We build web-guiding equipment and sell it from a catalogue to makers of slitting, printing and laminating machines.
We need a servo-driven electric linear actuator that shifts a reel stand sideways, so that the running web keeps its line.

1. Stroke 150 mm. Thrust 2 kN, push and pull, at 40 mm/s, and 3 kN either way for short moments.
2. The stand weighs up to 2 t and runs on its own rails, so the rod gets no side load. Running into either end at full speed must do no damage.
3. Corrections are small and constant, over two shifts. Play between machine frame and rod end: 0.2 mm at most.
4. It runs from our present controller: 24 V, three-phase brushless motors up to 150 W, three Hall signals, M16 x 1 round plug with eight pins. Where a stand must hold with the power off, the machine builder sees to it.
5. The rod end takes an M14 stud. The rear bolts to the machine with two M10 screws, 76 mm apart, one above the other, and must follow 10 degrees of sideways misalignment each way.
6. Rod in, at most 460 mm from the rod's end face to the machine's face, 200 mm wide and 120 mm high.
7. One fitter lifts it into place: 8 kg at most.
8. Some customers add magnetic cylinder switches. Give these a place.
9. Paper dust is everywhere, and no grease may reach the web. Greasing at most once a month, without dismantling.
10. We expect 400 a year. Cost to us 480 euros complete, with no more than 5,000 euros of tooling.
11. We have milling, turning, sawing and assembly in house. Nearby suppliers do castings, extrusions, sheet metal, mouldings, printed plastics, gears, grinding, plating, anodising and circuit boards.

# The design

**Force out of 150 watts**

The output is 2,000 N x 0.04 m/s = 80 W. A trapezoidal screw at about 35% efficiency would ask 230 W of the motor, and the controller stops at 150 W. So it has to be a ball screw, although a load can push one back when the power is off. The brief leaves holding to the machine builder, so I fit no brake.

I take a 16 x 5 rolled screw. A 150 W motor at 1,500 rpm gives 0.95 N m. Coupled directly, it would push only 0.95 x 2π x 0.9 / 0.005 = about 1,070 N, so a 3 to 1 reduction goes between them. At 40 mm/s the screw turns at 480 rpm and the motor at 1,440. With 85% for belt and screw together, 2 kN needs 2,000 x 0.005 / (2π x 0.85 x 3) = 0.62 N m. The full 0.95 N m gives 3 kN. I have the controller limit the current there, at 7.4 A, and choose a plug whose three power pins carry 10 A each.

**Folding it into 460 mm**

In line, the 96 mm motor would take the length from 414 to about 470 mm, even with the 37 mm belt room left out and before any gearhead. So the motor lies beside the barrel and points forward. Above the barrel it would make the actuator over 160 mm high, so it goes to the side.

A toothed belt does the reduction: S3M, 15 mm wide, 20 teeth to 60. A planetary gearhead costs more and still needs something to bridge the 86.4 mm between the axes. At 0.95 N m the belt pulls with 0.95 / 0.00955 = 100 N. A steel collar and a flange guide it at the small pulley. The flange goes on last, so the belt slides on along the grooves. The motor moves 2 mm each way in slots. Its four M5 screws go into one captive plate in the belt room, and an M4 screw in the end wall draws plate and motor outward to tension the belt.

**Barrel, nut and rod**

The barrel is a 75 mm square extrusion in 6063. One die gives the switch slots, the cores for the end screws and two grooves that keep the nut from turning. At 222 mm each, 400 a year is 89 m of profile. The section is about 2,060 mm², so the barrel weighs 1.2 kg. In steel it would weigh 3.6 kg and put the actuator over 8 kg. The bore is extruded at 62.2 mm, then bored and honed to 63.

The ball nut sits in an aluminium carrier with two acetal wear bands and two acetal keys. If someone puts 40 N m on the rod end with a spanner, each key sees 40 / (2 x 0.032) = 625 N, about 32 MPa on its flank. The key grooves stay as extruded, 0.7 mm wider than the keys. That lets the rod turn a little, which costs about 0.02 mm of travel. Two magnets in the carrier lie under the top slots for cylinder switches.

The rod is a chromed C45 tube, 31.9 mm outside and 24 mm inside, and the screw runs into it. The smallest section is the thread relief, 155 mm², so 3 kN makes 19 MPa. Over 170 mm free length, the Euler load of the screw's 13.2 mm core is about 100 kN, so buckling doesn't limit it. An acetal bush steadies its free end inside the rod.

Grease on a bare rod would collect paper dust and carry it to the web. The front bush is therefore graphite-plugged bronze that runs dry, with a wiper ahead of it. The rod displaces 120 cm³ of air a stroke, which passes a filter in the bung of the grease port. At mid-stroke the nut's nipple lies under that port.

**The thrust path to the machine**

Two angular contact bearings stand back to back in the transfer housing. Pushing loads them against a shoulder and pulling against a retainer. Its four M4 screws at 1.5 N m clamp 4 x 1.5 / (0.2 x 0.004) = 7.5 kN, over both the 3 kN of thrust and the 5.3 kN I estimate there when the rod runs into its rear stop.

Behind the housing the cover carries a lug, on the screw's own axis so that the thrust doesn't bend the actuator. A 3 kN pull bends the 12 mm cover between its screws with 42 N m, about 27 MPa. The lug swivels in a forked foot on an upright 12 mm pin. Across the fork the pin sees about 20 N m, which is 120 MPa.

The housing, cover, cap and motor shields are milled from 6061. A die-casting tool for the housing alone would use up the tooling money. Milling lets me cut the barrel spigot, bearing seat and motor face in one set-up, so screw and barrel line up. For the motor I buy the wound stack and rotor as a set and make shields and shaft around them. Flats in one line on the shaft time the rotor to the Hall magnet wheel.

**Ends of travel**

The Hall switches give 24 counts a motor turn, or 0.07 mm, but no absolute position. After each start the controller therefore draws the rod in at 10 mm/s until the current rises at the rear stop, and counts from there. Done unasked when the power returns, this would shift a 2 t stand by up to 160 mm and could crush someone beside it. So I have the controller home only on the operator's command, which is to be tried before release. The travel has 5 mm spare at each end, then a ring of 90 Shore rubber, 8 mm thick. The stand brings ½ x 2,000 x 0.04² = 1.6 J, and the motor's spin and thrust add to it. I estimate 7.4 kN and 2.7 mm of squeeze, with 3.2 mm available.

**Assembly and service**

The bearings and retainer go into the housing, then the screw with its nut and carrier, the pulley and lock nut, the rod, the barrel and the front cap. The finished motor follows, then the belt, cover and foot. Two leads leave the motor's outer side under a clamp and fold back under one tie. Neither follows the rod. To change a belt, the fitter draws the pivot pin, takes off the cover, slackens the motor and removes the small pulley's flange. Screw and bearings stay where they are.

**Against the brief**

- Stroke: met, 150 mm plus 5 mm spare at each end.
- 2 kN at 40 mm/s and 3 kN briefly: to be tested. The sums give both if the 85% holds.
- Running into the ends: to be tested. Only 0.5 mm of squeeze is left in my estimate.
- Play: about 0.14 mm against 0.2, to be measured. The nut has 0.02 (ordered with selected balls), the keys 0.02, and the pin 0.05 in the lug and 0.05 in the foot.
- Small, constant corrections: the life of ball nut and bearings isn't shown, and has to be worked out from their load ratings before release.
- Controller and plug: met for voltage, motor, Hall signals and plug. Homing on the operator's command is to be tried.
- Rod end, rear bolts and swivel: met, M14 with 18 mm of thread, two holes 76 mm apart, and at least 30 degrees each way against 10 before the cover meets the machine.
- Size: met, 414 mm long against 460, about 180 mm wide against 200 over the bung and the cable tie, and 100 mm high against 120.
- Mass: met on an estimate of 6.9 kg against 8, to be weighed.
- Switches: met, with slots and magnets.
- Dust and grease: dry bush and wiper fitted, to be tested in paper dust. The wiper's lip faces outward, so the same test must show whether grease from the bore creeps out along the rod. If it does, a seal facing inward has to go behind the bush, in a cap made longer for it, as the carrier leaves no room there now.
- Greasing: I set 500 running hours, against about 350 in a two-shift month. To be tested. Only the port's bung comes out for it.
- Cost and tooling: not costed. Before release I need prices to set against the 480 euros, and the barrel's die and any other tools against the 5,000.

Three weak spots come with these choices. An unpowered rod can be pushed back, so it has to home at every start. The cover is part of the thrust path, so a belt change means releasing the actuator from the machine. The housing joints close metal to metal, which suits dust but not washing down.

design.py (build123d, millimetres) builds the pieces and their assembly, and ends with product, the parts list, where each made piece names the folder of its shop programs. Its other words: bodies: what moves as one, the first standing still; joins: how the copies of a body hold; joints: a tree, each at 0 in the pose drawn; flexible: thin and springy; stops: copies that meet at the end of a range; couples: gears, screws, belts and cables; cables: drawn only; order: each copy with the way it comes from, and how far; show: about six seconds of the product at work; stands: false if it is held, hung or bolted down; mounted: what a wall, door or bench holds; in_place: wound, tied or threaded where it sits; yearly: how many are made in a year; spec: the ratings, loads, sizes and flows of such a product; drives: what moves each axis; tools: tool points with their payload; unit: two parts of one bought reducer or screw. Part 1 of 2:

FILE: design.py
"""Web-guide servo actuator: 150 mm stroke, 2 kN, 24 V. A brushless motor beside the barrel turns a ball screw through a toothed belt."""
import math

from build123d import *

# Pieces on the screw's and the motor's axis are built along their own z, which points forward, the way the rod runs out.

# ---- Main sizes
STROKE, SPARE = 150, 5  # spare travel to each bumper
SIDE, CORNER, EDGE = 75, 5, 0.5  # section of cap, barrel and housing; edge break and lead-in
SCREW_SQUARE = 56.5  # ISO 15552, size 63
CAP_T, BARREL_L, HOUSING_T, COVER_T = 14, 222, 72, 12
HOUSING_W, MOTOR_SEAT, STEP_X = 162, 44, 47
MOTOR_X = 86.4  # centre distance of a 297 mm belt
ROD_OUT = 22
PITCH = {3: 0.5, 4: 0.7, 5: 0.8, 6: 1, 14: 2}
CLEAR = {3: 3.4, 4: 4.5, 5: 5.5, 6: 6.6}
BARREL_SCREWS = [(i * SCREW_SQUARE / 2, j * SCREW_SQUARE / 2) for i, j in ((1, 1), (-1, 1), (-1, -1), (1, -1))]

# ---- Barrel
BORE, RAW_BORE, BARREL_TAP = 63, 62.2, 20  # extruded small, then bored, and honed to H7 from end to end
SLOT_IN, SLOT_LIP, SLOT_OUT, SLOT_DEPTH, LIP_T = 14.3, 20.3, 21.3, 4.5, 1.2
VEE_IN, VEE_ROOT, VEE_OUT, VEE_DEPTH = 22.8, 26.6, 27.8, 2.5
KEYWAY_W, KEYWAY_TOP = 10.7, 34  # two grooves keep the nut from turning; they stay as extruded, with play for the profile's scatter
SPIGOT_D = BORE - 0.04  # cap and housing centre in the bore
GREASE_PORT_D, BUNG_HEAD_D, BUNG_HEAD_T, BUNG_L = 8, 13, 2, 5  # a plugged port in the left face lies over the ball nut's nipple at mid-stroke
BREATHER_D, FILTER_D, FILTER_T = 2, 8, 1  # the air that the rod displaces passes a filter in the port's bung

# ---- Front cap, bush and wiper
CAP_SINK_D, CAP_SINK = 12, 6.5
CAP_MOUTH_D, CAP_LIP = 34.5, 1.5
WIPER_D, WIPER_L = 40, 5  # groove for a DH 32 wiper
BUSH_D, BUSH_L = 42, 20  # a self-lubricating JDB bush, m6 outside and F7 inside
BUSH_SEAT_D = BUSH_D - 0.03  # bored H7 on this size, since the press alone keeps bush and wiper in the cap
CAP_L = CAP_LIP + WIPER_L + BUSH_L
CAP_SPIGOT, CAP_HUB = 8, CAP_L - CAP_T  # the front bumper lies on the spigot, round the hub

# ---- Rod
ROD_SIZE, ROD_PLAY, ROD_NOSE_R = 32, 0.1, 2.5  # the chrome takes 0.03 of the play
ROD_D = ROD_SIZE - ROD_PLAY
TIP_THREAD, TIP_SINK_D = 14, 14.6  # M14 for a rod end, ISO 12240-4
TIP_TAP, TIP_L = 18, 36  # the hole is blind, so that neither dirt nor a long stud reaches the screw
ROD_BORE, ROD_THREAD, ROD_PITCH, ROD_STUB, ROD_RELIEF_D, ROD_RELIEF = 24, 30, 1.5, 11, 27.8, 2.5  # the thread bears more than the tube's neck, 57 kN

# ---- Ball screw 16 x 5 with a DIN 69051 nut
SCREW_D, LEAD, SCREW_L, TRACK_R, TRACK_DEPTH = 16, 5, 220, 1.65, 1.4
JOURNAL_D, JOURNAL_L, LOCK_THREAD_L = 12, 49, 10
TAIL_D, TAIL_L, TAIL_FLATS = 10, 14, 8
NUT_D, NUT_L, NUT_FLANGE_D, NUT_FLANGE_T, NUT_FLATS, NUT_CIRCLE = 28, 32, 48, 10, 40, 38
NUT_CLOCK = 22.5  # turns the flange's M6 grease hole to the left
NUT_SCREWS = [(NUT_CIRCLE / 2 * math.cos(math.radians(a + NUT_CLOCK)), NUT_CIRCLE / 2 * math.sin(math.radians(a + NUT_CLOCK))) for a in (0, 45, 135, 180, 225, 315)]
NIPPLE_FLATS, NIPPLE_HEAD, NIPPLE_L, NIPPLE_TAP, GREASE_WAY_D = 7, 3, 5, 6, 2.5  # DIN 3405 D1, M6
THRUST_D, THRUST_W = 32, 10  # 7201 B
KEY_W, KEY_L, KEY_SUNK = 4, 10, 2.5  # DIN 6885 A
LOCK_NUT_T = 7

# ---- Nut carrier and its guides
CARRIER_D, CARRIER_L, CARRIER_REAR = 62, 47, 12
CARRIER_SEAT, CARRIER_RUN_OUT, CARRIER_RUN_OUT_D, CARRIER_PILOT, CARRIER_TAP = 29.5, 32.5, 30.4, 44, 12
BAND_W, BAND_SEAT_D, BAND_D, BAND_GAP, BAND_AT = 6, 59.8, BORE - 0.06, 2, (13.5, 39.5)  # the bands bear before the rod cocks in its bush
GUIDE_W, GUIDE_L, GUIDE_H, GUIDE_R, GUIDE_FLOOR, GUIDE_AT = 10, 17, 6, 3.5, 27.5, 29.5  # 32 MPa under 40 N m from a spanner on the rod end
BUMPER_D, BUMPER_BORE, BUMPER_T = 60, 52, 8  # 90 Shore A; each can give 3.2 before metal meets
REGISTER_L, BULGE_D = 1.5, 48  # a short register centres each bumper, and beyond it the rubber has room to bulge
MAGNET_D, MAGNET_L, MAGNET_R = 5, 10, 25.5  # one under each slot of the top face, for cylinder switches
MAGNET_HOLE_D, MAGNET_DEPTH, MAGNET_ANGLE = MAGNET_D + 0.1, MAGNET_L + 0.5, math.atan2((SLOT_IN + SLOT_OUT) / 2, SIDE / 2 - SLOT_DEPTH)
MAGNETS = [(side * MAGNET_R * math.sin(MAGNET_ANGLE), MAGNET_R * math.cos(MAGNET_ANGLE)) for side in (1, -1)]
TIP_BUSH_D, VENT_D, VENTS = ROD_BORE - 0.2, 2, [(9.2, 0), (-9.2, 0)]  # air passes the bush as the rod moves

# ---- Transfer housing; z = 0 is its rear face
HOUSING_SPIGOT, RIB_W = 3, 5
ROOM_DEPTH, ROOM_R, ROOM_SMALL_R, ROOM_CORNER = 37, 32, 16, 5.7
BAY_X0, BAY_X1, BAY_HALF, PIER_X, PIER_HALF = 50.5, 122, 34, 112, 22
BOSS_D, BOSS_TOP, SHOULDER_D, THRUST_AT = 40, 27, 26, 30
RECESS_D, RECESS_AT = 52, THRUST_AT + 2 * THRUST_W - 0.5  # the retainer bears on the outer rings, even if each is 0.12 narrow; its screws clamp 7.5 kN at 1.5 N m
RETAINER_T, RETAINER_CIRCLE, RETAINER_TAP = 5, 41, 8
RETAINER_SCREWS = [(RETAINER_CIRCLE / 2 * math.cos(math.radians(a)), RETAINER_CIRCLE / 2 * math.sin(math.radians(a))) for a in (0, 90, 180, 270)]
SINK_D, BARREL_SINK = 11, 38
NIPPLE_ROOM_D, NIPPLE_ROOM_AT, NIPPLE_ROOM = 16, (-20.5, 0), 17.5  # the nipple's head runs into this
SLIDE_IN, SLIDE_OUT = 2, 2  # the motor slides in to take the belt, and out to tension it
BAR_W, PLATE_T, BRIDGE_AT, BRIDGE_W = 10, 7.94, 14, 9  # the plate that the motor's screws go into
JACK_AT, M4_SINK_D = ROOM_DEPTH - PLATE_T / 2, 9  # an ISO 10642 screw in the end wall keeps the plate in place and draws it out

# ---- Rear cover and pivot
COVER_SCREWS = [(x, j * y) for x, y in ((-31.5, 18.5), (43.5, 31.5), (118.5, 12)) for j in (1, -1)]
COVER_DOWELS = [(-18.5, 32.5), (118.5, 0)]
COVER_SINK_D, COVER_SINK, COVER_TAP = 9.5, 5.5, 12
COVER_POCKET_X, COVER_POCKET, COVER_POCKET_DEPTH = 81, (60, 62, 10), 7
DOWEL_D, DOWEL_PRESS_D, DOWEL_SLIP_D, DOWEL_L, DOWEL_DEPTH = 4, 3.97, 4.03, 10, 5
PIVOT_BACK, PIN_SIZE, LUG_W, LUG_BUSH_D, LUG_TAP, LUG_SINK = 25, 12, 32, 16, 12, 6.5
LUG_SCREWS, LUG_DOWELS = [(-10, 0), (10, 0)], [(0, -8), (0, 8)]
FOOT_L, FOOT_W, FOOT_T, FOOT_RISE, FOOT_SWING, FOOT_EDGE_R = 100, 40, 12, 35, 97, 1.5
FORK_OUT, EAR_R, EAR_ROOT, FOOT_FILLET = 54, 15, 31, 3.048
FORK_GAP, FOOT_HOLE_D, FOOT_HOLES = 26, 11, 76  # two M10 bolts hold it to the machine
LUG_T = FORK_GAP - 0.2
PIN_D, PIN_HEAD_D, PIN_HEAD_T, PIN_END, CLIP_GROOVE_D, CLIP_T = PIN_SIZE - 0.05, 15, 2, 4, 9, 1.1

# ---- Belt stage, S3M
BELT_PITCH, BELT_TEETH, BELT_W, BELT_BACK, CORD_LINE = 3, 99, 15, 1, 0.38
BIG_TEETH, SMALL_TEETH, PULLEY_W, SMALL_BORE = 60, 20, 17, 10
TOOTH_SIZE, TOOTH_H, GROOVE_R, GROOVE_DEPTH, GROOVE_TIP_R = 1.95, 1.1, 1.98, 1.11, 0.28  # JIS B 1857: round flanks, centred on the cord line
BIG_D, SMALL_D = (n * BELT_PITCH / math.pi - 2 * CORD_LINE for n in (BIG_TEETH, SMALL_TEETH))
SPACER_D, SPACER_L = 17, 4
COLLAR_D, COLLAR_L, FLANGE_T = 24, 4, 4  # collar and flange guide the belt; the flange goes on after it

# ---- Motor, frame 70; z = 0 is its flange's face
FRAME, FRAME_CIRCLE, PILOT_D, PILOT_L, FLANGE_L = 70, 80, 35, 2, 7
MOTOR_HALF = FRAME_CIRCLE / 2 * math.cos(math.pi / 4)
MOTOR_SCREWS = [(i * MOTOR_HALF, j * MOTOR_HALF) for i, j in ((1, 1), (-1, 1), (-1, -1), (1, -1))]
RELIEF_AT, RELIEF_R, RELIEF_EDGE_R = 23.3, 4.5, 2.5
STACK_AT, STACK_L, SHIELD_L, HOOD_L, HOOD_EDGE_R = 12, 40, 15, 29, 1.5
SHIELD_AT, HOOD_AT = STACK_AT + STACK_L, STACK_AT + STACK_L + SHIELD_L
PINWHEEL, NOTCH_R, TIE_SINK, HOOD_SINK = (20, 31), 4.5, 4, 4.5
TIE_SCREWS = [(PINWHEEL[0], PINWHEEL[1]), (-PINWHEEL[1], PINWHEEL[0]), (-PINWHEEL[0], -PINWHEEL[1]), (PINWHEEL[1], -PINWHEEL[0])]
HOOD_SCREWS = [(-x, y) for x, y in TIE_SCREWS]
RIM_D, RIM_L, COIL_ROOM_D, HUB_D, COIL_ROOM, HOOD_END, SHIELD_TAP = 62, 1.5, 59, 35, 8, 3, 9
RIM_OUT_D, HOOD_RIM_D, RIM_H, PILOT_OUT_D = RIM_D - 0.05, RIM_D - 0.25, RIM_L - 0.1, PILOT_D - 0.05
MOTOR_BEARING_D, MOTOR_BEARING_W, FRONT_BEARING_AT, REAR_BEARING_AT, WAVE_GAP = 28, 8, 1, 54, 1.5  # 6001
SEAL_RELIEF_D, SHAFT_HOLE_D = 22, 13
SHAFT_D, SHAFT_OUT, SHAFT_CORE_D, SHAFT_STOP_D, SHAFT_TAIL_D = 12, 34, 15, 18, 8
SHAFT_TAP, TAP_MOUTH_D, CENTRE_D = 10, 5, 2.5
FLAT_DEPTH = 1  # flats in one line clock pulley, rotor and magnet wheel, whose poles are set to their D bores
SLOTS, POLES, ROTOR_D, AIR_GAP, TOOTH_W, SLOT_R, COIL_OVER = 12, 8, 38, 0.4, 5, 28, 6.5
POST_D, POST_L, POST_CIRCLE, BOARD_D, BOARD_HOLE_D, BOARD_T = 6, 3, 40, 50, 14, 1.6
POSTS = [(POST_CIRCLE / 2 * math.cos(math.radians(a)), POST_CIRCLE / 2 * math.sin(math.radians(a))) for a in (60, 180, 300)]
HALL_R, WHEEL_D, WHEEL_T, WHEEL_AT, WHEEL_L, SOCKET_X = 10.5, 26, 4, 74, 10, 18.5
WHEEL_HUB_D, WHEEL_SCREW_AT = 14, 7  # a set screw on the flat holds the wheel, which goes back on in time after a change of board
PHASE_X, PHASE_GAP, PHASE_HOLE_D = 26.8, 4, 3
PORT_D, PORT_AT, OUTLET_SCREW_Y = 14, 18, 12
SLEEVE_BORE, SLEEVE_L, SLEEVE_RIM_D, SLEEVE_RIM_T = 12.7, 6.5, 16, 1  # both leads pass, so the cover slides back along them
OUTLET_W, OUTLET_L, OUTLET_H, OUTLET_EAR_T, OUTLET_WALL, OUTLET_GRIP = 16, 22, 9, 4.5, 1.5, 6
BITE, BITE_L = 0.9, 2  # a rib clamps the jackets onto the motor cover

# ---- Lead, tie and plug
LEAD_D, TIE_AT, TIE_W, TIE_T, TIE_HEAD = 6, 30.5, 4.8, 1.3, 7
LEAD_X, LEAD_Y = FRAME / 2 + LEAD_D / 2, 3.1
TIED = [(38.2, 19), (43.5, 22), (38.2, -4), (38.2, -10.2)]  # the two leads, back and forth, under the tie
PLUG_L, PLUG_SHELL_D, PLUG_GRIP_D, PLUG_THREAD_D, KNURL_W = 43.5, 15, 18.5, 16, 6.5  # M16 x 1
POWER_PIN_D, SIGNAL_PIN_D, PIN_CIRCLE = 1.5, 1, 8

# ---- Stations along y, and the height of the axes
AXIS_Z = FOOT_L / 2
BARREL_END = CAP_T + BARREL_L
HOUSING_END = BARREL_END + HOUSING_T
COVER_END = HOUSING_END + COVER_T
PIVOT_Y, MOTOR_Y = COVER_END + PIVOT_BACK, HOUSING_END - MOTOR_SEAT
THRUST_Y = HOUSING_END - THRUST_AT
SHOULDER_Y = THRUST_Y - 2 * THRUST_W
PULLEY_Y = THRUST_Y + SPACER_L + PULLEY_W
CARRIER_Y = BARREL_END - HOUSING_SPIGOT - SPARE + CARRIER_REAR - BUMPER_T
ROD_Y = CARRIER_Y - CARRIER_PILOT + ROD_STUB
ROD_L = ROD_Y + ROD_OUT
GREASE_Y = CARRIER_Y + NUT_FLANGE_T / 2 - STROKE / 2
BOARD_AT = HOOD_AT + POST_L
PLUG_BACK, PLUG_WAY = Vector(110.5, 133, AXIS_Z + 13), Vector(-0.5, -0.56, -0.66).normalized()

LOW, HIGH = (Align.CENTER, Align.CENTER, Align.MIN), (Align.CENTER, Align.CENTER, Align.MAX)


# ---- Features that several pieces use
def on(z, spots=((0, 0),), up=True):
    """Places on the face at height z, which looks up or down."""
    return Locations(*[Location((x, y, z), (0 if up else 180, 0, 0)) for x, y in spots])


def radial(angle, r, z):
    """A place at radius r whose z looks outward."""
    return Rot(0, 0, angle) * Pos(r, 0, z) * Rot(0, 90, 0)


def drill(d, depth, lead=0):
    Cylinder(d / 2, depth, align=HIGH, mode=Mode.SUBTRACT)
    if lead:
        Cone(d / 2, d / 2 + lead, lead, align=HIGH, mode=Mode.SUBTRACT)


def core_depth(size, depth):
    return depth + 3 * PITCH[size]


def tap(size, depth):
    drill(size - PITCH[size], core_depth(size, depth))
    drill(size, depth)


def d_bore(d, length):
    """A through bore with a flat toward +x, and a lead-in at each end."""
    with BuildSketch(mode=Mode.PRIVATE) as hole:
        Circle(d / 2)
        with Locations((d - FLAT_DEPTH, 0)):
            Rectangle(d, d, mode=Mode.SUBTRACT)
    extrude(hole.sketch, length, mode=Mode.SUBTRACT)
    for z, up in ((0, False), (length, True)):
        with on(z, up=up):
            Cone(d / 2 - 0.1, d / 2 + 0.3, 0.4, align=HIGH, mode=Mode.SUBTRACT)


def half_section(outside, inside=None):
    """A round piece's section from its outside and its bore, each as (diameter, z) with z rising."""
    inside = inside or [(0, outside[0][1]), (0, outside[-1][1])]
    with BuildSketch(Plane.XZ, mode=Mode.PRIVATE) as section:
        Polygon(*[(d / 2, z) for d, z in outside + inside[::-1]], align=None)
    return section.sketch


def barrel_shape(d, length, lead=EDGE):
    """A diameter with a lead-in at each end; a negative lead-in for a bore."""
    return [(d - 2 * lead, 0), (d, abs(lead)), (d, length - abs(lead)), (d - 2 * lead, length)]


def wrapped(*wheels):
    """The outline of a band drawn tight round wheels (x, y, radius), given counter-clockwise."""
    spans = []
    for (x0, y0, r0), (x1, y1, r1) in zip(wheels, wheels[1:] + wheels[:1]):
        a = math.atan2(y1 - y0, x1 - x0) - math.acos((r0 - r1) / math.hypot(x1 - x0, y1 - y0))
        spans.append((a, (x0 + r0 * math.cos(a), y0 + r0 * math.sin(a)), (x1 + r1 * math.cos(a), y1 + r1 * math.sin(a))))
    with BuildSketch(mode=Mode.PRIVATE) as outline:
        with BuildLine():
            for k, (x, y, r) in enumerate(wheels):
                come, go = spans[k - 1][0], spans[k][0]
                CenterArc((x, y), r, math.degrees(come), math.degrees(go - come) % 360)
                Line(*spans[k][1:])
        make_face()
    return outline.sketch


def rounded_polygon(corners):
    """An outline from corners (x, y, radius)."""
    with BuildSketch(mode=Mode.PRIVATE) as outline:
        Polygon(*[c[:2] for c in corners], align=None)
        for r in {c[2] for c in corners} - {0}:
            fillet([v for v in outline.vertices() if any(math.dist((v.X, v.Y), c[:2]) < 1e-6 for c in corners if c[2] == r)], r)
    return outline.sketch


def quartered(corners):
    """The corners of one side, repeated on all four."""
    return [(x * c - y * s, x * s + y * c, r) for c, s in ((1, 0), (0, 1), (-1, 0), (0, -1)) for x, y, r in corners]


# ---- Barrel and front end
def barrel_section(bore=BORE):
    top = SIDE / 2
    grooves = [(VEE_OUT, top, 0.4), (VEE_ROOT, top - VEE_DEPTH, 0.4), (VEE_IN, top, 0.4), (SLOT_LIP, top, 0.3), (SLOT_LIP, top - LIP_T / 2, 0), (SLOT_OUT, top - LIP_T - 0.4, 0.4),
               (SLOT_OUT, top - SLOT_DEPTH, 1), (SLOT_IN, top - SLOT_DEPTH, 2), (SLOT_IN, top, 0.4)]
    with BuildSketch() as section:
        add(rounded_polygon(quartered([(top, top, CORNER), *grooves, *[(-x, y, r) for x, y, r in grooves[::-1]]])))  # the same grooves in the other three faces
        Circle(bore / 2, mode=Mode.SUBTRACT)
        RectangleRounded(KEYWAY_W, 2 * KEYWAY_TOP, 0.5, mode=Mode.SUBTRACT)
        with Locations(*BARREL_SCREWS):
            Circle((6 - PITCH[6]) / 2, mode=Mode.SUBTRACT)
    return section.sketch


def make_barrel():
    with BuildPart() as barrel:
        extrude(barrel_section(), BARREL_L)
        for z, up in ((0, False), (BARREL_L, True)):
            with on(z, BARREL_SCREWS, up):
                drill(6, BARREL_TAP)
            with on(z, up=up):
                Cone(BORE / 2 - EDGE, BORE / 2 + EDGE, 2 * EDGE, align=HIGH, mode=Mode.SUBTRACT)
        with Locations(radial(180, SIDE / 2, BARREL_END - GREASE_Y)):
            drill(GREASE_PORT_D, SIDE / 4)
    return barrel.part


def make_port_bung():
    with BuildPart() as bung:  # its shank is drawn into the port's wall
        revolve(half_section([(GREASE_PORT_D - 0.8, -BUNG_L), (GREASE_PORT_D + 0.3, 1 - BUNG_L), (GREASE_PORT_D + 0.3, 0), (BUNG_HEAD_D, 0), (BUNG_HEAD_D, BUNG_HEAD_T)]), Axis.Z)
        fillet(bung.edges().sort_by(Axis.Z)[-1], BUNG_HEAD_T / 2)
        with on(BUNG_HEAD_T):
            drill(FILTER_D, FILTER_T)  # the filter disc in this seat is left out
            drill(BREATHER_D, BUNG_HEAD_T + BUNG_L)
    return bung.part


def cap_outline():
    with BuildSketch() as outline:
        RectangleRounded(SIDE, SIDE, CORNER)
    return outline.sketch


def make_front_cap():
    with BuildPart() as cap:
        extrude(cap_outline(), CAP_T)
        chamfer(cap.edges().filter_by(Axis.Z, reverse=True), EDGE)
        Cylinder(SPIGOT_D / 2, CAP_SPIGOT, align=HIGH)
        chamfer(cap.edges().sort_by(Axis.Z)[0], EDGE)
        Cylinder(BUMPER_BORE / 2, CAP_SPIGOT + REGISTER_L, align=HIGH)
        Cylinder(BULGE_D / 2, CAP_HUB, align=HIGH)
        chamfer(cap.edges().sort_by(Axis.Z)[0], EDGE)
        with on(-CAP_HUB, up=False):
            drill(CAP_MOUTH_D, CAP_L)
            drill(WIPER_D, BUSH_L + WIPER_L)
            drill(BUSH_SEAT_D, BUSH_L, EDGE)
        with on(CAP_T, BARREL_SCREWS):
            drill(CLEAR[6], CAP_T)
            drill(CAP_SINK_D, CAP_SINK, EDGE)
    return cap.part


def make_rod_bush():
    with BuildPart() as bush:  # its graphite plugs are left out
        revolve(half_section(barrel_shape(BUSH_D + 0.02, BUSH_L), barrel_shape(ROD_SIZE, BUSH_L, -EDGE)), Axis.Z)
    return bush.part


def make_wiper():
    with BuildPart() as wiper:  # the lip is drawn into the rod
        revolve(half_section([(WIPER_D, 0), (WIPER_D, WIPER_L), (CAP_MOUTH_D - 0.2, WIPER_L), (ROD_D + 1, WIPER_L + CAP_LIP)],
                             [(ROD_D + 1, 0), (ROD_D + 1, WIPER_L - 1.5), (ROD_D - 0.3, WIPER_L + 1), (ROD_D - 0.3, WIPER_L + CAP_LIP)]), Axis.Z)
    return wiper.part


# ---- The moving link
ROD_DRILL_D, ROD_REAMED, DRILL_POINT = ROD_BORE - 0.5, ROD_L - TIP_L - 1, 0.5 / math.tan(math.radians(59))


def make_rod():
    neck = ROD_STUB - ROD_RELIEF
    with BuildPart() as rod:
        revolve(half_section([(ROD_THREAD - 2, 0), (ROD_THREAD, 1), (ROD_THREAD, neck), (ROD_RELIEF_D, neck), (ROD_RELIEF_D, ROD_STUB), (ROD_D - 0.6, ROD_STUB), (ROD_D, ROD_STUB + 0.3), (ROD_D, ROD_L)],
                             [*barrel_shape(ROD_BORE, ROD_L, -EDGE)[:2], (ROD_BORE, ROD_REAMED), (ROD_DRILL_D, ROD_REAMED), (ROD_DRILL_D, ROD_L - TIP_L), (0, ROD_L - TIP_L + DRILL_POINT * ROD_DRILL_D), (0, ROD_L)]), Axis.Z)
        fillet(rod.edges().filter_by(GeomType.CIRCLE).group_by(Axis.Z)[-1].sort_by(SortBy.RADIUS)[-1], ROD_NOSE_R)
        with on(ROD_L):
            tap(TIP_THREAD, TIP_TAP)
            drill(TIP_THREAD, TIP_TAP, (TIP_SINK_D - TIP_THREAD) / 2)
    return rod.part


CARRIER_OUTSIDE = [(BULGE_D - 2 * EDGE, 0), (BULGE_D, EDGE), (BULGE_D, CARRIER_REAR - REGISTER_L), (BUMPER_BORE, CARRIER_REAR - REGISTER_L), (BUMPER_BORE, CARRIER_REAR),
                   (CARRIER_D - 2 * EDGE, CARRIER_REAR), (CARRIER_D, CARRIER_REAR + EDGE), (CARRIER_D, CARRIER_L - EDGE), (CARRIER_D - 2 * EDGE, CARRIER_L)]


def guide_outline():
    with BuildSketch() as outline:
        RectangleRounded(GUIDE_L, GUIDE_W, GUIDE_R)
    return outline.sketch


def guide_plane(side):
    return Plane((0, side * GUIDE_FLOOR, GUIDE_AT), x_dir=(0, 0, 1), z_dir=(0, side, 0))


def make_carrier():
    with BuildPart() as carrier:
        revolve(half_section(CARRIER_OUTSIDE), Axis.Z)
        for z in BAND_AT:
            revolve(half_section([(BORE, z), (BORE, z + BAND_W)], [(BAND_SEAT_D, z), (BAND_SEAT_D, z + BAND_W)]), Axis.Z, mode=Mode.SUBTRACT)
        with on(0, up=False):
            drill(NUT_D, CARRIER_SEAT, EDGE)
        with on(CARRIER_RUN_OUT):
            drill(CARRIER_RUN_OUT_D, CARRIER_RUN_OUT - CARRIER_SEAT)
        with on(CARRIER_L):
            drill(ROD_THREAD, CARRIER_L - CARRIER_SEAT)
            drill(ROD_SIZE, CARRIER_L - CARRIER_PILOT, EDGE)
        with on(0, NUT_SCREWS, up=False):
            tap(5, CARRIER_TAP)
        with on(CARRIER_L, MAGNETS):
            drill(MAGNET_HOLE_D, MAGNET_DEPTH, 0.3)
        for side in (1, -1):
            extrude(guide_plane(side) * guide_outline(), GUIDE_H, mode=Mode.SUBTRACT)
    return carrier.part


WEAR_BAND = [(BAND_D, 0), *barrel_shape(BAND_D, BAND_W - 0.2)[1:]], [(BAND_SEAT_D, 0), (BAND_SEAT_D, BAND_W - 0.2)]


def make_wear_band():
    with BuildPart() as band:
        revolve(half_section(*WEAR_BAND), Axis.Z)
        with Locations((BAND_D / 2, 0, 0)):
            Box(8, BAND_GAP, BAND_W, align=LOW, mode=Mode.SUBTRACT)
    return band.part


def make_guide_key():
    with BuildPart() as key:
        extrude(guide_outline(), GUIDE_H)
        chamfer(key.edges().group_by(Axis.Z)[-1] + key.edges().group_by(Axis.Z)[0], EDGE)
    return key.part


def make_bumper():
    with BuildPart() as bumper:
        Cylinder(BUMPER_D / 2, BUMPER_T, align=LOW)
        Hole(BUMPER_BORE / 2)
    return bumper.part


def make_magnet():
    with BuildPart() as magnet:
        revolve(half_section(barrel_shape(MAGNET_D, MAGNET_L, 0.2)), Axis.Z)
    return magnet.part


# ---- Ball screw and its bearings
KEY_AT = SHOULDER_Y - PULLEY_Y + PULLEY_W / 2
NIPPLE_SEAT = radial(180, NUT_FLANGE_D / 2, -NUT_FLANGE_T / 2)


def make_ball_screw():
    track = Helix(LEAD, LEAD, SCREW_D / 2 - TRACK_DEPTH + TRACK_R)
    with BuildPart() as turn:
        with BuildSketch(Plane.XZ):
            with Locations(((track @ 0).X, 0)):
                Circle(TRACK_R)
        sweep(path=track, is_frenet=True)
    with BuildPart() as screw:
        revolve(half_section([(JOURNAL_D - 1.2, -JOURNAL_L), (JOURNAL_D, 0.6 - JOURNAL_L), (JOURNAL_D, 0), (SCREW_D, 0), (SCREW_D, SCREW_L - EDGE), (SCREW_D - 2 * EDGE, SCREW_L),
                              (TAIL_D, SCREW_L), (TAIL_D, SCREW_L + TAIL_L - 0.1 - EDGE), (TAIL_D - 2 * EDGE, SCREW_L + TAIL_L - 0.1)]), Axis.Z)
        with BuildSketch(Plane((JOURNAL_D / 2 - KEY_SUNK, 0, KEY_AT), x_dir=(0, 0, 1), z_dir=(1, 0, 0))):
            SlotOverall(KEY_L, KEY_W)
        extrude(amount=KEY_W, mode=Mode.SUBTRACT)
        with on(SCREW_L + TAIL_L):
            tap(5, 12)
        with on(SCREW_L + TAIL_L, [(side * TAIL_FLATS, 0) for side in (1, -1)]):  # a spanner holds the screw here while its nut is tightened
            Box(TAIL_FLATS, TAIL_D, TAIL_L / 2, align=HIGH, mode=Mode.SUBTRACT)
        with Locations(*[Pos(0, 0, z) * Rot(0, 0, 45) for z in range(LEAD, SCREW_L - LEAD, LEAD)]):
            add(turn.part, mode=Mode.SUBTRACT)
    return screw.part


def make_ball_nut():
    with BuildPart() as nut:
        with BuildSketch():
            Circle(NUT_FLANGE_D / 2)
            Rectangle(NUT_FLANGE_D + 1, NUT_FLATS, rotation=NUT_CLOCK, mode=Mode.INTERSECT)
            with Locations(*NUT_SCREWS):
                Circle(CLEAR[5] / 2, mode=Mode.SUBTRACT)
        extrude(amount=-NUT_FLANGE_T)
        Cylinder((NUT_D - 0.03) / 2, NUT_L, align=LOW)
        chamfer(nut.edges().sort_by(Axis.Z)[-1], EDGE)
        Hole((SCREW_D + 0.06) / 2)
        for z, up in ((NUT_L, True), (-NUT_FLANGE_T, False)):  # seats of the end wipers
            with on(z, up=up):
                drill(23, 0.8)
        for k in range(3):  # ball returns
            with BuildSketch(Plane(radial(90 + 120 * k, NUT_D / 2 - 1, 8 + 8 * k))):
                SlotOverall(9, 5, rotation=45)
            extrude(amount=2, mode=Mode.SUBTRACT)
        with Locations(NIPPLE_SEAT):
            drill(6, NIPPLE_TAP)
            drill(GREASE_WAY_D, NUT_FLANGE_D / 2)
    return nut.part


def make_nipple():
    with BuildPart() as nipple:  # its ball and spring are left out
        with BuildSketch():
            RegularPolygon(NIPPLE_FLATS / 2, 6, major_radius=False)
        extrude(amount=NIPPLE_HEAD)
        revolve(half_section([*shank(6, NIPPLE_L), (6, 0)]), Axis.Z)
        with on(NIPPLE_HEAD):
            drill(GREASE_WAY_D, NIPPLE_HEAD + NIPPLE_L, 1.5)
    return nipple.part


TIP_BUSH = barrel_shape(TIP_BUSH_D, TAIL_L, 1), barrel_shape(TAIL_D, TAIL_L, -0.3)


def make_tip_bush():
    with BuildPart() as bush:
        revolve(half_section(*TIP_BUSH), Axis.Z)
        with on(TAIL_L, VENTS):
            drill(VENT_D, TAIL_L)
    return bush.part


def make_washer(bore, d, t):
    with BuildPart() as washer:
        Cylinder(d / 2, t, align=LOW)
        Hole(bore / 2)
    return washer.part


def raceway(d, width):
    return [(d, width / 2 - 1.5), (d - 1, width / 2 - 1), (d - 1, width / 2 + 1), (d, width / 2 + 1.5)]


def make_inner_ring(bore, d, width):
    land = bore + 0.32 * (d - bore)
    with BuildPart() as ring:
        revolve(half_section([(land, 0), *raceway(land, width), (land, width)], barrel_shape(bore, width, -0.3)), Axis.Z)
    return ring.part


def make_outer_ring(bore, d, width):
    seal, land = bore + 0.32 * (d - bore) + 0.1, bore + 0.72 * (d - bore)
    with BuildPart() as ring:  # balls, cage and seals are drawn as one with it
        revolve(half_section(barrel_shape(d, width, 0.3), [(land, 0), (land, 0.4), (seal, 0.4), *raceway(seal, width), (seal, width - 0.4), (land, width - 0.4), (land, width)]), Axis.Z)
    return ring.part


RETAINER = barrel_shape(RECESS_D - 0.2, RETAINER_T, 0.3), barrel_shape(SHOULDER_D, RETAINER_T, -0.3)


def make_retainer():
    with BuildPart() as retainer:
        revolve(half_section(*RETAINER), Axis.Z)
        with on(RETAINER_T, RETAINER_SCREWS):
            drill(CLEAR[4], RETAINER_T, (M4_SINK_D - CLEAR[4]) / 2)
    return retainer.part


SPACER = barrel_shape(SPACER_D, SPACER_L, 0.3), barrel_shape(JOURNAL_D + 0.1, SPACER_L, -0.3)


def make_spacer():
    with BuildPart() as spacer:
        revolve(half_section(*SPACER), Axis.Z)
    return spacer.part


def make_key():
    with BuildPart() as key:
        with BuildSketch(Plane((0, 0, 0), x_dir=(0, 0, 1), z_dir=(1, 0, 0))):
            SlotOverall(KEY_L, KEY_W)
        extrude(amount=KEY_W)
    return key.part


# ---- Transfer housing, cover and pivot
def housing_outline():
    with BuildSketch() as outline:
        with Locations(((HOUSING_W - SIDE) / 2, 0)):
            RectangleRounded(HOUSING_W, SIDE, CORNER)
    return outline.sketch


def belt_room():
    lean = math.asin((ROOM_R - ROOM_SMALL_R) / MOTOR_X)
    mouth = (ROOM_R - BAY_X0 * math.sin(lean)) / math.cos(lean)
    bay = [(PIER_X, PIER_HALF, 2), (BAY_X1, PIER_HALF, ROOM_CORNER), (BAY_X1, BAY_HALF, ROOM_CORNER), (BAY_X0, BAY_HALF, ROOM_CORNER), (BAY_X0, mouth, 2), (ROOM_R * math.sin(lean), ROOM_R * math.cos(lean), 0)]
    with BuildSketch() as room:
        add(rounded_polygon(bay + [(x, -y, r) for x, y, r in bay[::-1]]))
        Circle(ROOM_R)
    return room.sketch


def motor_slot(x, y, width):
    with BuildSketch(mode=Mode.PRIVATE) as slot:
        with Locations((MOTOR_X + x + (SLIDE_OUT - SLIDE_IN) / 2, y)):
            SlotCenterToCenter(SLIDE_IN + SLIDE_OUT, width)
    return slot.sketch


def motor_slots():
    return [motor_slot(0, 0, PILOT_D + 0.2), *[motor_slot(x, y, CLEAR[5]) for x, y in MOTOR_SCREWS]]


def make_housing():
    with BuildPart() as housing:
        extrude(housing_outline(), HOUSING_T)
        chamfer(housing.edges().group_by(Axis.Z)[0], EDGE)
        with Locations((STEP_X, 0, MOTOR_SEAT)):
            Box(HOUSING_W, SIDE + 2, HOUSING_T, align=(Align.MIN, Align.CENTER, Align.MIN), mode=Mode.SUBTRACT)
        with Locations((STEP_X - RIB_W / 2, 0, HOUSING_T)):
            Box(RIB_W, SIDE, HOUSING_SPIGOT, align=LOW)
        revolve(half_section([(SPIGOT_D, HOUSING_T), (SPIGOT_D, HOUSING_T + HOUSING_SPIGOT - EDGE), (SPIGOT_D - 2 * EDGE, HOUSING_T + HOUSING_SPIGOT)]), Axis.Z)
        extrude(belt_room(), ROOM_DEPTH, dir=(0, 0, 1), mode=Mode.SUBTRACT)
        with on(BOSS_TOP):
            Cylinder(BOSS_D / 2, ROOM_DEPTH - BOSS_TOP, align=LOW)
        with on(HOUSING_T + HOUSING_SPIGOT):
            drill(RECESS_D, HOUSING_T + HOUSING_SPIGOT - RECESS_AT, EDGE)
        with on(HOUSING_T + HOUSING_SPIGOT, [NIPPLE_ROOM_AT]):
            drill(NIPPLE_ROOM_D, NIPPLE_ROOM)
        with on(RECESS_AT):
            drill(THRUST_D, RECESS_AT - THRUST_AT, EDGE)
            drill(SHOULDER_D, RECESS_AT - BOSS_TOP)
        with on(RECESS_AT, RETAINER_SCREWS):
            tap(4, RETAINER_TAP)
        for slot in motor_slots():
            extrude(slot, MOTOR_SEAT, mode=Mode.SUBTRACT)
        with on(0, BARREL_SCREWS, up=False):
            drill(CLEAR[6], HOUSING_T)
            drill(SINK_D, BARREL_SINK)
        with on(0, COVER_SCREWS, up=False):
            tap(5, COVER_TAP)
        with on(0, COVER_DOWELS, up=False):
            drill(DOWEL_PRESS_D, DOWEL_DEPTH, 0.3)
            drill(DOWEL_D - 0.2, DOWEL_DEPTH + 1)
        with Locations(radial(0, HOUSING_W - SIDE / 2, JACK_AT)):
            drill(CLEAR[4], HOUSING_W - SIDE / 2 - PIER_X, (M4_SINK_D - CLEAR[4]) / 2)
    return housing.part


def cover_pocket():
    with BuildSketch() as pocket:
        with Locations((COVER_POCKET_X, 0)):
            RectangleRounded(*COVER_POCKET)
    return pocket.sketch


def make_cover():
    with BuildPart() as cover:
        extrude(housing_outline(), COVER_T)
        chamfer(cover.edges().filter_by(Axis.Z, reverse=True), EDGE)
        extrude(Pos(0, 0, COVER_T) * cover_pocket(), -COVER_POCKET_DEPTH, mode=Mode.SUBTRACT)
        with on(0, COVER_SCREWS, up=False):
            drill(CLEAR[5], COVER_T)
            drill(COVER_SINK_D, COVER_SINK)
        with on(COVER_T, LUG_SCREWS):
            drill(CLEAR[6], COVER_T)
            drill(SINK_D, LUG_SINK)
        for z, spots, up in ((COVER_T, COVER_DOWELS, True), (0, LUG_DOWELS, False)):
            with on(z, spots, up):
                drill(DOWEL_SLIP_D, DOWEL_DEPTH + 0.5, 0.3)
                drill(DOWEL_D - 0.2, DOWEL_DEPTH + 1.5)
    return cover.part


def lug_outline():
    with BuildSketch() as outline:
        Circle(LUG_W / 2)
        Rectangle(LUG_W, PIVOT_BACK, align=(Align.CENTER, Align.MAX))
    return outline.sketch


def make_lug():
    base = Plane((0, -PIVOT_BACK, LUG_T / 2), x_dir=(1, 0, 0), z_dir=(0, -1, 0))
    with BuildPart() as lug:
        extrude(lug_outline(), LUG_T, dir=(0, 0, 1))
        chamfer(lug.edges().filter_by(Axis.Z, reverse=True), EDGE)
        with on(LUG_T):
            drill(LUG_BUSH_D, LUG_T, EDGE)
        with Locations(*[base.location * Pos(x, y) for x, y in LUG_SCREWS]):
            tap(6, LUG_TAP)
        with Locations(*[base.location * Pos(x, y) for x, y in LUG_DOWELS]):
            drill(DOWEL_PRESS_D, DOWEL_DEPTH, 0.3)
            drill(DOWEL_D - 0.2, DOWEL_DEPTH + 1)
    return lug.part


LUG_BUSH = barrel_shape(LUG_BUSH_D + 0.04, LUG_T), barrel_shape(PIN_SIZE, LUG_T, -EDGE)


def make_lug_bush():
    with BuildPart() as bush:
        revolve(half_section(*LUG_BUSH), Axis.Z)
    return bush.part


def ear_outline():
    lean = math.acos(EAR_R / math.hypot(FOOT_W / 2, EAR_ROOT)) - math.atan2(EAR_ROOT, FOOT_W / 2)
    side = [(EAR_R * math.cos(lean), -EAR_R * math.sin(lean)), (FOOT_W / 2, EAR_ROOT), (FOOT_W / 2, FOOT_RISE + FOOT_T)]
    with BuildSketch() as outline:
        Circle(EAR_R)
        Polygon(*side, *[(-x, y) for x, y in side[::-1]], align=None)
    return outline.sketch


def blade_outline():
    with BuildSketch() as outline:
        RectangleRounded(FOOT_W, FOOT_L, CORNER)
    return outline.sketch


def make_foot():
    half = [(FOOT_RISE + FOOT_T, FOOT_L / 2, 0), (FOOT_RISE, FOOT_L / 2, 0), (FOOT_RISE, FORK_OUT / 2, FOOT_FILLET), (-EAR_R - 1, FORK_OUT / 2, 0), (-EAR_R - 1, FORK_GAP / 2, 0), (FOOT_RISE, FORK_GAP / 2, FOOT_FILLET)]
    with BuildPart() as foot:
        extrude(Plane.YZ * rounded_polygon(half + [(y, -z, r) for y, z, r in half[::-1]]), FOOT_W, both=True)
        extrude(ear_outline(), FOOT_L, both=True, mode=Mode.INTERSECT)
        fillet(foot.edges().filter_by(Axis.Y).filter_by(lambda e: abs(e.center().Z) > FOOT_L / 2 - 1), CORNER)
        fillet(foot.faces().sort_by(Axis.Y)[-1].edges(), FOOT_EDGE_R)
        with on(FORK_OUT / 2):
            drill(PIN_SIZE, FORK_OUT)
        with Locations(*[Location((0, FOOT_RISE + FOOT_T, side * FOOT_HOLES / 2), (-90, 0, 0)) for side in (1, -1)]):
            drill(FOOT_HOLE_D, FOOT_T)
    return foot.part


PIN_GROOVE_AT = FORK_OUT + 0.2
PIN_OUTSIDE = [(PIN_HEAD_D - 2 * EDGE, -PIN_HEAD_T), (PIN_HEAD_D, EDGE - PIN_HEAD_T), (PIN_HEAD_D, 0), (PIN_D, 0), (PIN_D, FORK_OUT + PIN_END - 1), (PIN_D - 2, FORK_OUT + PIN_END)]


def make_pivot_pin():
    groove = PIN_GROOVE_AT, PIN_GROOVE_AT + CLIP_T + 0.05
    with BuildPart() as pin:
        revolve(half_section(PIN_OUTSIDE), Axis.Z)
        revolve(half_section([(PIN_SIZE, z) for z in groove], [(CLIP_GROOVE_D, z) for z in groove]), Axis.Z, mode=Mode.SUBTRACT)
    return pin.part


def make_clip():
    with BuildPart() as clip:
        with BuildSketch():
            Circle(18.5 / 2)
            Circle(CLIP_GROOVE_D / 2, mode=Mode.SUBTRACT)
            Polygon((0, -3.8), (10, -3.8), (10, 3.8), (0, 3.8), align=None, mode=Mode.SUBTRACT)
        extrude(amount=CLIP_T)
    return clip.part


# ---- Belt stage
def tooth_outline(flank_r, depth):
    """An S3M tooth or groove. The origin is on the cord line, and it points to -x."""
    with BuildSketch(mode=Mode.PRIVATE) as tooth:
        with Locations((0, TOOTH_SIZE / 2)):
            Circle(flank_r)
        with Locations((0, -TOOTH_SIZE / 2)):
            Circle(flank_r, mode=Mode.INTERSECT)
        Rectangle(CORD_LINE + depth, BELT_PITCH, align=(Align.MAX, Align.CENTER), mode=Mode.INTERSECT)
    return tooth.sketch


def pulley_outline(teeth, tip_d, first=0):
    groove = tooth_outline(GROOVE_R, GROOVE_DEPTH)
    with BuildSketch() as outline:
        Circle(tip_d / 2)
        with PolarLocations(tip_d / 2 + CORD_LINE, teeth, start_angle=first):
            add(groove, mode=Mode.SUBTRACT)
        fillet(outline.vertices().filter_by(lambda v: math.hypot(v.X, v.Y) > tip_d / 2 - 0.01), GROOVE_TIP_R)
    return outline.sketch


PULLEY_BORE = JOURNAL_D + 0.02
KEYWAY_TO = JOURNAL_D / 2 + 1.8


def make_big_pulley():
    with BuildPart() as pulley:
        extrude(pulley_outline(BIG_TEETH, BIG_D), PULLEY_W, dir=(0, 0, 1))
        with on(PULLEY_W):
            drill(PULLEY_BORE, PULLEY_W, EDGE)
        Box(KEYWAY_TO, KEY_W, PULLEY_W, align=(Align.MIN, Align.CENTER, Align.MIN), mode=Mode.SUBTRACT)
    return pulley.part


def make_small_pulley():
    with BuildPart() as pulley:
        extrude(pulley_outline(SMALL_TEETH, SMALL_D, 180 / SMALL_TEETH), PULLEY_W, dir=(0, 0, 1))
        d_bore(SMALL_BORE, PULLEY_W)
    return pulley.part


COLLAR = barrel_shape(COLLAR_D, COLLAR_L), barrel_shape(SMALL_BORE + 0.05, COLLAR_L, -0.3)
PULLEY_FLANGE = barrel_shape(COLLAR_D, FLANGE_T), [(CLEAR[4], 0), (CLEAR[4], FLANGE_T - (M4_SINK_D - CLEAR[4]) / 2), (M4_SINK_D, FLANGE_T)]


def make_collar():
    with BuildPart() as collar:
        revolve(half_section(*COLLAR), Axis.Z)
    return collar.part


def make_pulley_flange():
    with BuildPart() as flange:
        revolve(half_section(*PULLEY_FLANGE), Axis.Z)
    return flange.part


def belt_place(run):
    """The place on the cord line that lies run from the far side of the big pulley; its x looks outward."""
    big_r, small_r = BIG_D / 2 + CORD_LINE, SMALL_D / 2 + CORD_LINE
    lean, side = math.asin((big_r - small_r) / MOTOR_X), math.copysign(1, run)
    free, span = abs(run) - big_r * (math.pi / 2 + lean), MOTOR_X * math.cos(lean)
    if free < 0:
        return Rot(0, 0, 180 - math.degrees(run / big_r)) * Pos(big_r, 0)
    if free < span:
        return Rot(0, 0, side * (90 - math.degrees(lean))) * Pos(big_r, -side * free)
    return Pos(MOTOR_X, 0) * Rot(0, 0, side * (90 - math.degrees(lean + (free - span) / small_r))) * Pos(small_r, 0)


def make_belt():
    loop = lambda out: wrapped((0, 0, BIG_D / 2 + out), (MOTOR_X, 0, SMALL_D / 2 + out))
    tooth = tooth_outline(TOOTH_SIZE, TOOTH_H)
    with BuildPart() as belt:
        with BuildSketch():
            add(loop(BELT_BACK))
            add(loop(0), mode=Mode.SUBTRACT)
            with Locations(*[belt_place((k - BELT_TEETH // 2) * BELT_PITCH) for k in range(BELT_TEETH)]):
                add(tooth)
        extrude(amount=BELT_W, dir=(0, 0, 1))
    return belt.part


def plate_outline():
    with BuildSketch() as outline:
        with Locations((0, MOTOR_HALF), (0, -MOTOR_HALF)):
            SlotCenterToCenter(2 * MOTOR_HALF, BAR_W)
        with Locations((BRIDGE_AT + BRIDGE_W / 2, 0)):
            Rectangle(BRIDGE_W, 2 * MOTOR_HALF)
        fillet(outline.vertices().filter_by(lambda v: BRIDGE_AT - 1 < v.X < BRIDGE_AT + BRIDGE_W + 1), 2)
    return outline.sketch


def make_nut_plate():
    with BuildPart() as plate:
        extrude(plate_outline(), PLATE_T, dir=(0, 0, 1))
        with on(PLATE_T, MOTOR_SCREWS):
            drill(5, PLATE_T)
        with Locations(radial(0, BRIDGE_AT + BRIDGE_W, PLATE_T / 2)):
            drill(4, BRIDGE_W)
    return plate.part


# ---- Motor
def frame_outline():
    return rounded_polygon(quartered([(FRAME / 2, RELIEF_AT, RELIEF_EDGE_R), (RELIEF_AT, RELIEF_AT, RELIEF_R), (RELIEF_AT, FRAME / 2, RELIEF_EDGE_R)]))


def flange_outline():
    with BuildSketch() as outline:
        RectangleRounded(FRAME, FRAME, CORNER)
    return outline.sketch

def notch(x, y):
    """The pocket for a screw's head, open to the nearest side."""
    out = (0, math.copysign(1, y)) if abs(y) > abs(x) else (math.copysign(1, x), 0)
    with BuildSketch(mode=Mode.PRIVATE) as pocket:
        SlotCenterPoint((x + NOTCH_R * out[0], y + NOTCH_R * out[1]), (x, y), 2 * NOTCH_R)
    return pocket.sketch


def rim(z, way, d):
    """The spigot that centres a shield in its neighbour."""
    line = [(d, z), (d, z + way * (RIM_H - 0.3)), (d - 0.6, z + way * RIM_H)]
    return half_section(line[::way], [(COIL_ROOM_D, line[0][1]), (COIL_ROOM_D, line[2][1])][::way])


FRONT_HUB_TOP = FRONT_BEARING_AT + MOTOR_BEARING_W + 1


def make_front_shield():
    with BuildPart() as shield:
        extrude(flange_outline(), FLANGE_L)
        extrude(frame_outline(), STACK_AT, dir=(0, 0, 1))
        revolve(half_section([(PILOT_OUT_D - 2 * EDGE, -PILOT_L), (PILOT_OUT_D, EDGE - PILOT_L), (PILOT_OUT_D, 0)]), Axis.Z)
        revolve(rim(STACK_AT, 1, RIM_OUT_D), Axis.Z)
        with on(STACK_AT):
            drill(COIL_ROOM_D, COIL_ROOM)
        with on(FRONT_HUB_TOP):
            Cylinder(HUB_D / 2, COIL_ROOM, align=HIGH)
            drill(MOTOR_BEARING_D, FRONT_HUB_TOP - FRONT_BEARING_AT, EDGE)
            drill(SEAL_RELIEF_D, FRONT_HUB_TOP)
            drill(SHAFT_HOLE_D, FRONT_HUB_TOP + PILOT_L)
        with on(0, MOTOR_SCREWS, up=False):
            drill(CLEAR[5], FLANGE_L)
        with on(0, TIE_SCREWS, up=False):
            drill(CLEAR[3], STACK_AT)
        for spot in TIE_SCREWS:
            extrude(notch(*spot), TIE_SINK, dir=(0, 0, 1), mode=Mode.SUBTRACT)
    return shield.part


REAR_HUB_AT = REAR_BEARING_AT - SHIELD_AT - 1
REAR_SEAT_END = REAR_BEARING_AT - SHIELD_AT + MOTOR_BEARING_W + WAVE_GAP
PHASE_HOLES = [(PHASE_X, k * PHASE_GAP) for k in (-1, 0, 1)]


def make_rear_shield():
    with BuildPart() as shield:
        extrude(frame_outline(), SHIELD_L, dir=(0, 0, 1))
        chamfer(shield.edges().filter_by(Axis.Z, reverse=True), 0.3)
        revolve(rim(0, -1, RIM_OUT_D), Axis.Z)
        revolve(rim(SHIELD_L, 1, HOOD_RIM_D), Axis.Z)
        with on(SHIELD_L, POSTS):
            Cylinder(POST_D / 2, POST_L, align=LOW)
        with on(0, up=False):
            drill(COIL_ROOM_D, COIL_ROOM)
        with on(REAR_HUB_AT, up=False):
            Cylinder(HUB_D / 2, COIL_ROOM, align=HIGH)
            drill(MOTOR_BEARING_D, REAR_SEAT_END - REAR_HUB_AT, EDGE)
            drill(SHAFT_HOLE_D, SHIELD_L)
        with on(SHIELD_L, PHASE_HOLES):
            drill(PHASE_HOLE_D, SHIELD_L - COIL_ROOM)
        with on(SHIELD_L + POST_L, POSTS):
            drill(3, POST_L + SHIELD_L - COIL_ROOM)
        for z, spots, up in ((0, TIE_SCREWS, False), (SHIELD_L, HOOD_SCREWS, True)):
            with on(z, spots, up):
                tap(3, SHIELD_TAP)
    return shield.part


def make_motor_cover():
    with BuildPart() as cover:
        extrude(frame_outline(), HOOD_L, dir=(0, 0, 1))
        fillet(cover.edges().group_by(Axis.Z)[-1], HOOD_EDGE_R)
        with on(0, up=False):
            drill(COIL_ROOM_D, HOOD_L - HOOD_END)
            drill(RIM_D, RIM_L, 0.3)
        with on(HOOD_L, HOOD_SCREWS):
            drill(CLEAR[3], HOOD_L)
        for spot in HOOD_SCREWS:
            extrude(Pos(0, 0, HOOD_L) * notch(*spot), HOOD_SINK, dir=(0, 0, -1), mode=Mode.SUBTRACT)
        with Locations(radial(0, FRAME / 2, PORT_AT)):
            drill(PORT_D, FRAME / 4)
            drill(SLEEVE_RIM_D, SLEEVE_RIM_T)
            with Locations((0, OUTLET_SCREW_Y), (0, -OUTLET_SCREW_Y)):
                drill(3, FRAME / 4)
    return cover.part


def make_stator():
    bore_r = ROTOR_D / 2 + AIR_GAP
    with BuildPart() as stator:
        with BuildSketch():
            add(frame_outline())
            Circle(SLOT_R, mode=Mode.SUBTRACT)
            with PolarLocations(0, SLOTS):
                Rectangle(SLOT_R + 1, TOOTH_W, align=(Align.MIN, Align.CENTER))
                Rectangle(bore_r + 1, 8.4, align=(Align.MIN, Align.CENTER))
            Circle(bore_r, mode=Mode.SUBTRACT)
            with Locations(*TIE_SCREWS):
                Circle(CLEAR[3] / 2, mode=Mode.SUBTRACT)
        extrude(amount=STACK_L, dir=(0, 0, 1))
        for z, up in ((0, False), (STACK_L, True)):
            with on(z, up=up):
                drill(RIM_D, RIM_L)
    return stator.part


def make_winding():
    inner, outer, wire = ROTOR_D / 2 + 2, SLOT_R - 0.7, 2.5
    with BuildPart() as coil:
        with BuildSketch(Plane.YZ.offset(inner)):
            with Locations((0, STACK_L / 2)):
                RectangleRounded(TOOTH_W + 2 * wire, STACK_L + 2 * (COIL_OVER - 2), 4)
                Rectangle(TOOTH_W, STACK_L - 2 * RIM_L, mode=Mode.SUBTRACT)
        extrude(amount=outer - inner)
    top = STACK_L + COIL_OVER
    with BuildPart() as winding:
        with PolarLocations(0, SLOTS):
            add(coil.part)
        revolve(half_section([(2 * SLOT_R + 1, top - 3), (2 * SLOT_R + 1, top)], [(2 * SLOT_R - 7, top - 3), (2 * SLOT_R - 7, top)]), Axis.Z)  # laced links and star point
    return winding.part


def make_rotor():
    length = STACK_L - 2 * RIM_L
    with BuildPart() as rotor:
        with BuildSketch():
            Circle(ROTOR_D / 2)
            with PolarLocations(ROTOR_D / 2, POLES):
                Rectangle(5, 2, mode=Mode.SUBTRACT)  # gaps between the magnets
        extrude(amount=length)
        d_bore(SHAFT_CORE_D, length)
    return rotor.part


SHAFT_END = WHEEL_AT + WHEEL_L
PULLEY_SLIP, SHAFT_SLIP, SHAFT_SEAT, CORE_PRESS, TAIL_SLIP = SMALL_BORE - 0.02, SHAFT_D - 0.02, SHAFT_D + 0.01, SHAFT_CORE_D + 0.03, SHAFT_TAIL_D - 0.02  # the bearing seats are m5
COLLAR_AT, FRONT_SHOULDER, ROTOR_AT = MOTOR_Y - PULLEY_Y + PULLEY_W + COLLAR_L, FRONT_BEARING_AT + MOTOR_BEARING_W, STACK_AT + RIM_L  # the shoulders that collar, bearing and rotor stop on
SHAFT_NOSE = [(SMALL_BORE - 1, -SHAFT_OUT), (PULLEY_SLIP, EDGE - SHAFT_OUT), (PULLEY_SLIP, COLLAR_AT), (SHAFT_SLIP - 0.4, COLLAR_AT), (SHAFT_SLIP, COLLAR_AT + 0.2),
              (SHAFT_SLIP, 0), (SHAFT_SEAT, 0.5), (SHAFT_SEAT, FRONT_SHOULDER)]
SHAFT_MIDDLE = [(SHAFT_STOP_D - 2, FRONT_SHOULDER), (SHAFT_STOP_D, FRONT_SHOULDER + 1), (SHAFT_STOP_D, ROTOR_AT), (CORE_PRESS, ROTOR_AT), (CORE_PRESS, REAR_BEARING_AT - EDGE), (SHAFT_CORE_D - 1, REAR_BEARING_AT)]
SHAFT_TAIL = [(SHAFT_SEAT, REAR_BEARING_AT), (SHAFT_SEAT, WHEEL_AT - EDGE), (SHAFT_D - 1, WHEEL_AT), (TAIL_SLIP, WHEEL_AT), (TAIL_SLIP, SHAFT_END - EDGE), (SHAFT_TAIL_D - 1, SHAFT_END)]
SHAFT_FLATS = [(d / 2 - FLAT_DEPTH - 0.02, z0, z1) for d, z0, z1 in ((SMALL_BORE, -SHAFT_OUT, COLLAR_AT - COLLAR_L + EDGE), (SHAFT_CORE_D, ROTOR_AT, REAR_BEARING_AT), (SHAFT_TAIL_D, WHEEL_AT, SHAFT_END))]


def make_motor_shaft():
    with BuildPart() as shaft:
        revolve(half_section(SHAFT_NOSE + SHAFT_MIDDLE + SHAFT_TAIL), Axis.Z)
        with on(-SHAFT_OUT, up=False):
            tap(4, SHAFT_TAP)
        for z, up, d in ((-SHAFT_OUT, False, TAP_MOUTH_D), (SHAFT_END, True, CENTRE_D)):
            with on(z, up=up):
                Cone(0, d / 2, d / 2 / math.tan(math.radians(30)), align=HIGH, mode=Mode.SUBTRACT)
        for x, z0, z1 in SHAFT_FLATS:
            with Locations((x, 0, z0)):
                Box(2 * FLAT_DEPTH, SHAFT_D, z1 - z0, align=(Align.MIN, Align.CENTER, Align.MIN), mode=Mode.SUBTRACT)
    return shaft.part


def make_wave_washer():
    strip, outer, inner = 0.3, MOTOR_BEARING_D / 2 - 0.3, 11.8
    wave = [(k * (outer + inner) / 4, -0.2 if k % 2 else WAVE_GAP - strip) for k in range(-3, 4)]  # drawn 0.2 into the bearing that it presses
    with BuildPart() as washer:
        with BuildSketch(Plane.XZ):
            with BuildLine():
                for lift in (0, strip):
                    Spline(*[(x, z + lift) for x, z in wave], tangents=((1, 0), (1, 0)))
                for x, z in (wave[0], wave[-1]):
                    Line((x, z), (x, z + strip))
            make_face()
        extrude(amount=outer + 1, both=True)
        Cylinder(outer, 4 * WAVE_GAP, mode=Mode.INTERSECT)
        Hole(inner)
    return washer.part


def make_wire_bush():
    wall = SHIELD_L - COIL_ROOM
    with BuildPart() as bush:
        revolve(half_section([(PHASE_HOLE_D - 0.4, -wall), (PHASE_HOLE_D + 0.3, 0.8 - wall), (PHASE_HOLE_D + 0.3, 0), (PHASE_GAP - 0.2, 0), (PHASE_GAP - 0.2, 1)], [(2, -wall), (2, 1)]), Axis.Z)
    return bush.part


def make_port_sleeve():
    with BuildPart() as sleeve:
        shank_d, rim_d, under = PORT_D - 0.1, SLEEVE_RIM_D - 0.2, SLEEVE_L - SLEEVE_RIM_T
        revolve(half_section([*barrel_shape(shank_d, under, 0.2)[:2], (shank_d, under), (rim_d, under), (rim_d, SLEEVE_L - 0.1)], barrel_shape(SLEEVE_BORE, SLEEVE_L - 0.1, -0.2)), Axis.Z)
    return sleeve.part


def make_magnet_wheel():
    with BuildPart() as wheel:
        revolve(half_section([(WHEEL_D, 0), (WHEEL_D, WHEEL_T), (WHEEL_HUB_D, WHEEL_T), (WHEEL_HUB_D, WHEEL_L)]), Axis.Z)
        d_bore(SHAFT_TAIL_D, WHEEL_L)
        with Locations(radial(0, WHEEL_HUB_D / 2, WHEEL_SCREW_AT)):
            drill(3, WHEEL_HUB_D / 2)
    return wheel.part


def make_hall_board():
    with BuildPart() as board:
        with BuildSketch():
            Circle(BOARD_D / 2)
            Circle(BOARD_HOLE_D / 2, mode=Mode.SUBTRACT)
            with Locations(*POSTS):
                Circle(3.2 / 2, mode=Mode.SUBTRACT)
        extrude(amount=BOARD_T)
    return board.part


def make_hall_socket():
    with BuildPart() as socket:
        Box(4.5, 11.9, 6, align=LOW)
        with on(1):
            Box(3.5, 10.9, 6, align=LOW, mode=Mode.SUBTRACT)
        with Locations((-2, 0, 2)):
            Box(1, 7, 5, align=LOW, mode=Mode.SUBTRACT)  # polarising window
    return socket.part


def make_hall_plug():
    with BuildPart() as plug:
        Box(3.5, 10.96, 6.8, align=LOW)
        with Locations((-2, 0, 1)):
            Box(0.5, 6.8, 5.8, align=LOW)
    return plug.part


def make_outlet():
    """The hood over the cover's port. Its z looks out of the motor's side, its x toward the flange."""
    back = -PORT_D / 2 - OUTLET_WALL
    with BuildPart() as outlet:
        with Locations((back, 0, 0)):
            Box(OUTLET_L, OUTLET_W, OUTLET_H, align=(Align.MIN, Align.CENTER, Align.MIN))
        fillet(outlet.edges().group_by(Axis.Z)[-1], OUTLET_WALL)
        with BuildSketch():
            SlotCenterToCenter(2 * OUTLET_SCREW_Y, 8, rotation=90)
        extrude(amount=OUTLET_EAR_T)
        with Locations((back + OUTLET_WALL, 0, 0)):
            Box(OUTLET_L - OUTLET_WALL - OUTLET_GRIP, OUTLET_W - 2 * OUTLET_WALL, OUTLET_H - OUTLET_WALL, align=(Align.MIN, Align.CENTER, Align.MIN), mode=Mode.SUBTRACT)
        with BuildSketch(Plane.YZ.offset(back + OUTLET_L)):
            RectangleRounded(2 * LEAD_Y + LEAD_D, 2 * LEAD_D, LEAD_D / 2)
        extrude(amount=-OUTLET_GRIP, mode=Mode.SUBTRACT)
        with Locations((back + OUTLET_L - OUTLET_GRIP / 2, 0, LEAD_D - BITE)):
            Box(BITE_L, 2 * LEAD_Y + LEAD_D, 2 * BITE, align=LOW)
        with on(OUTLET_EAR_T, [(0, OUTLET_SCREW_Y), (0, -OUTLET_SCREW_Y)]):
            drill(CLEAR[3], OUTLET_EAR_T)
    return outlet.part
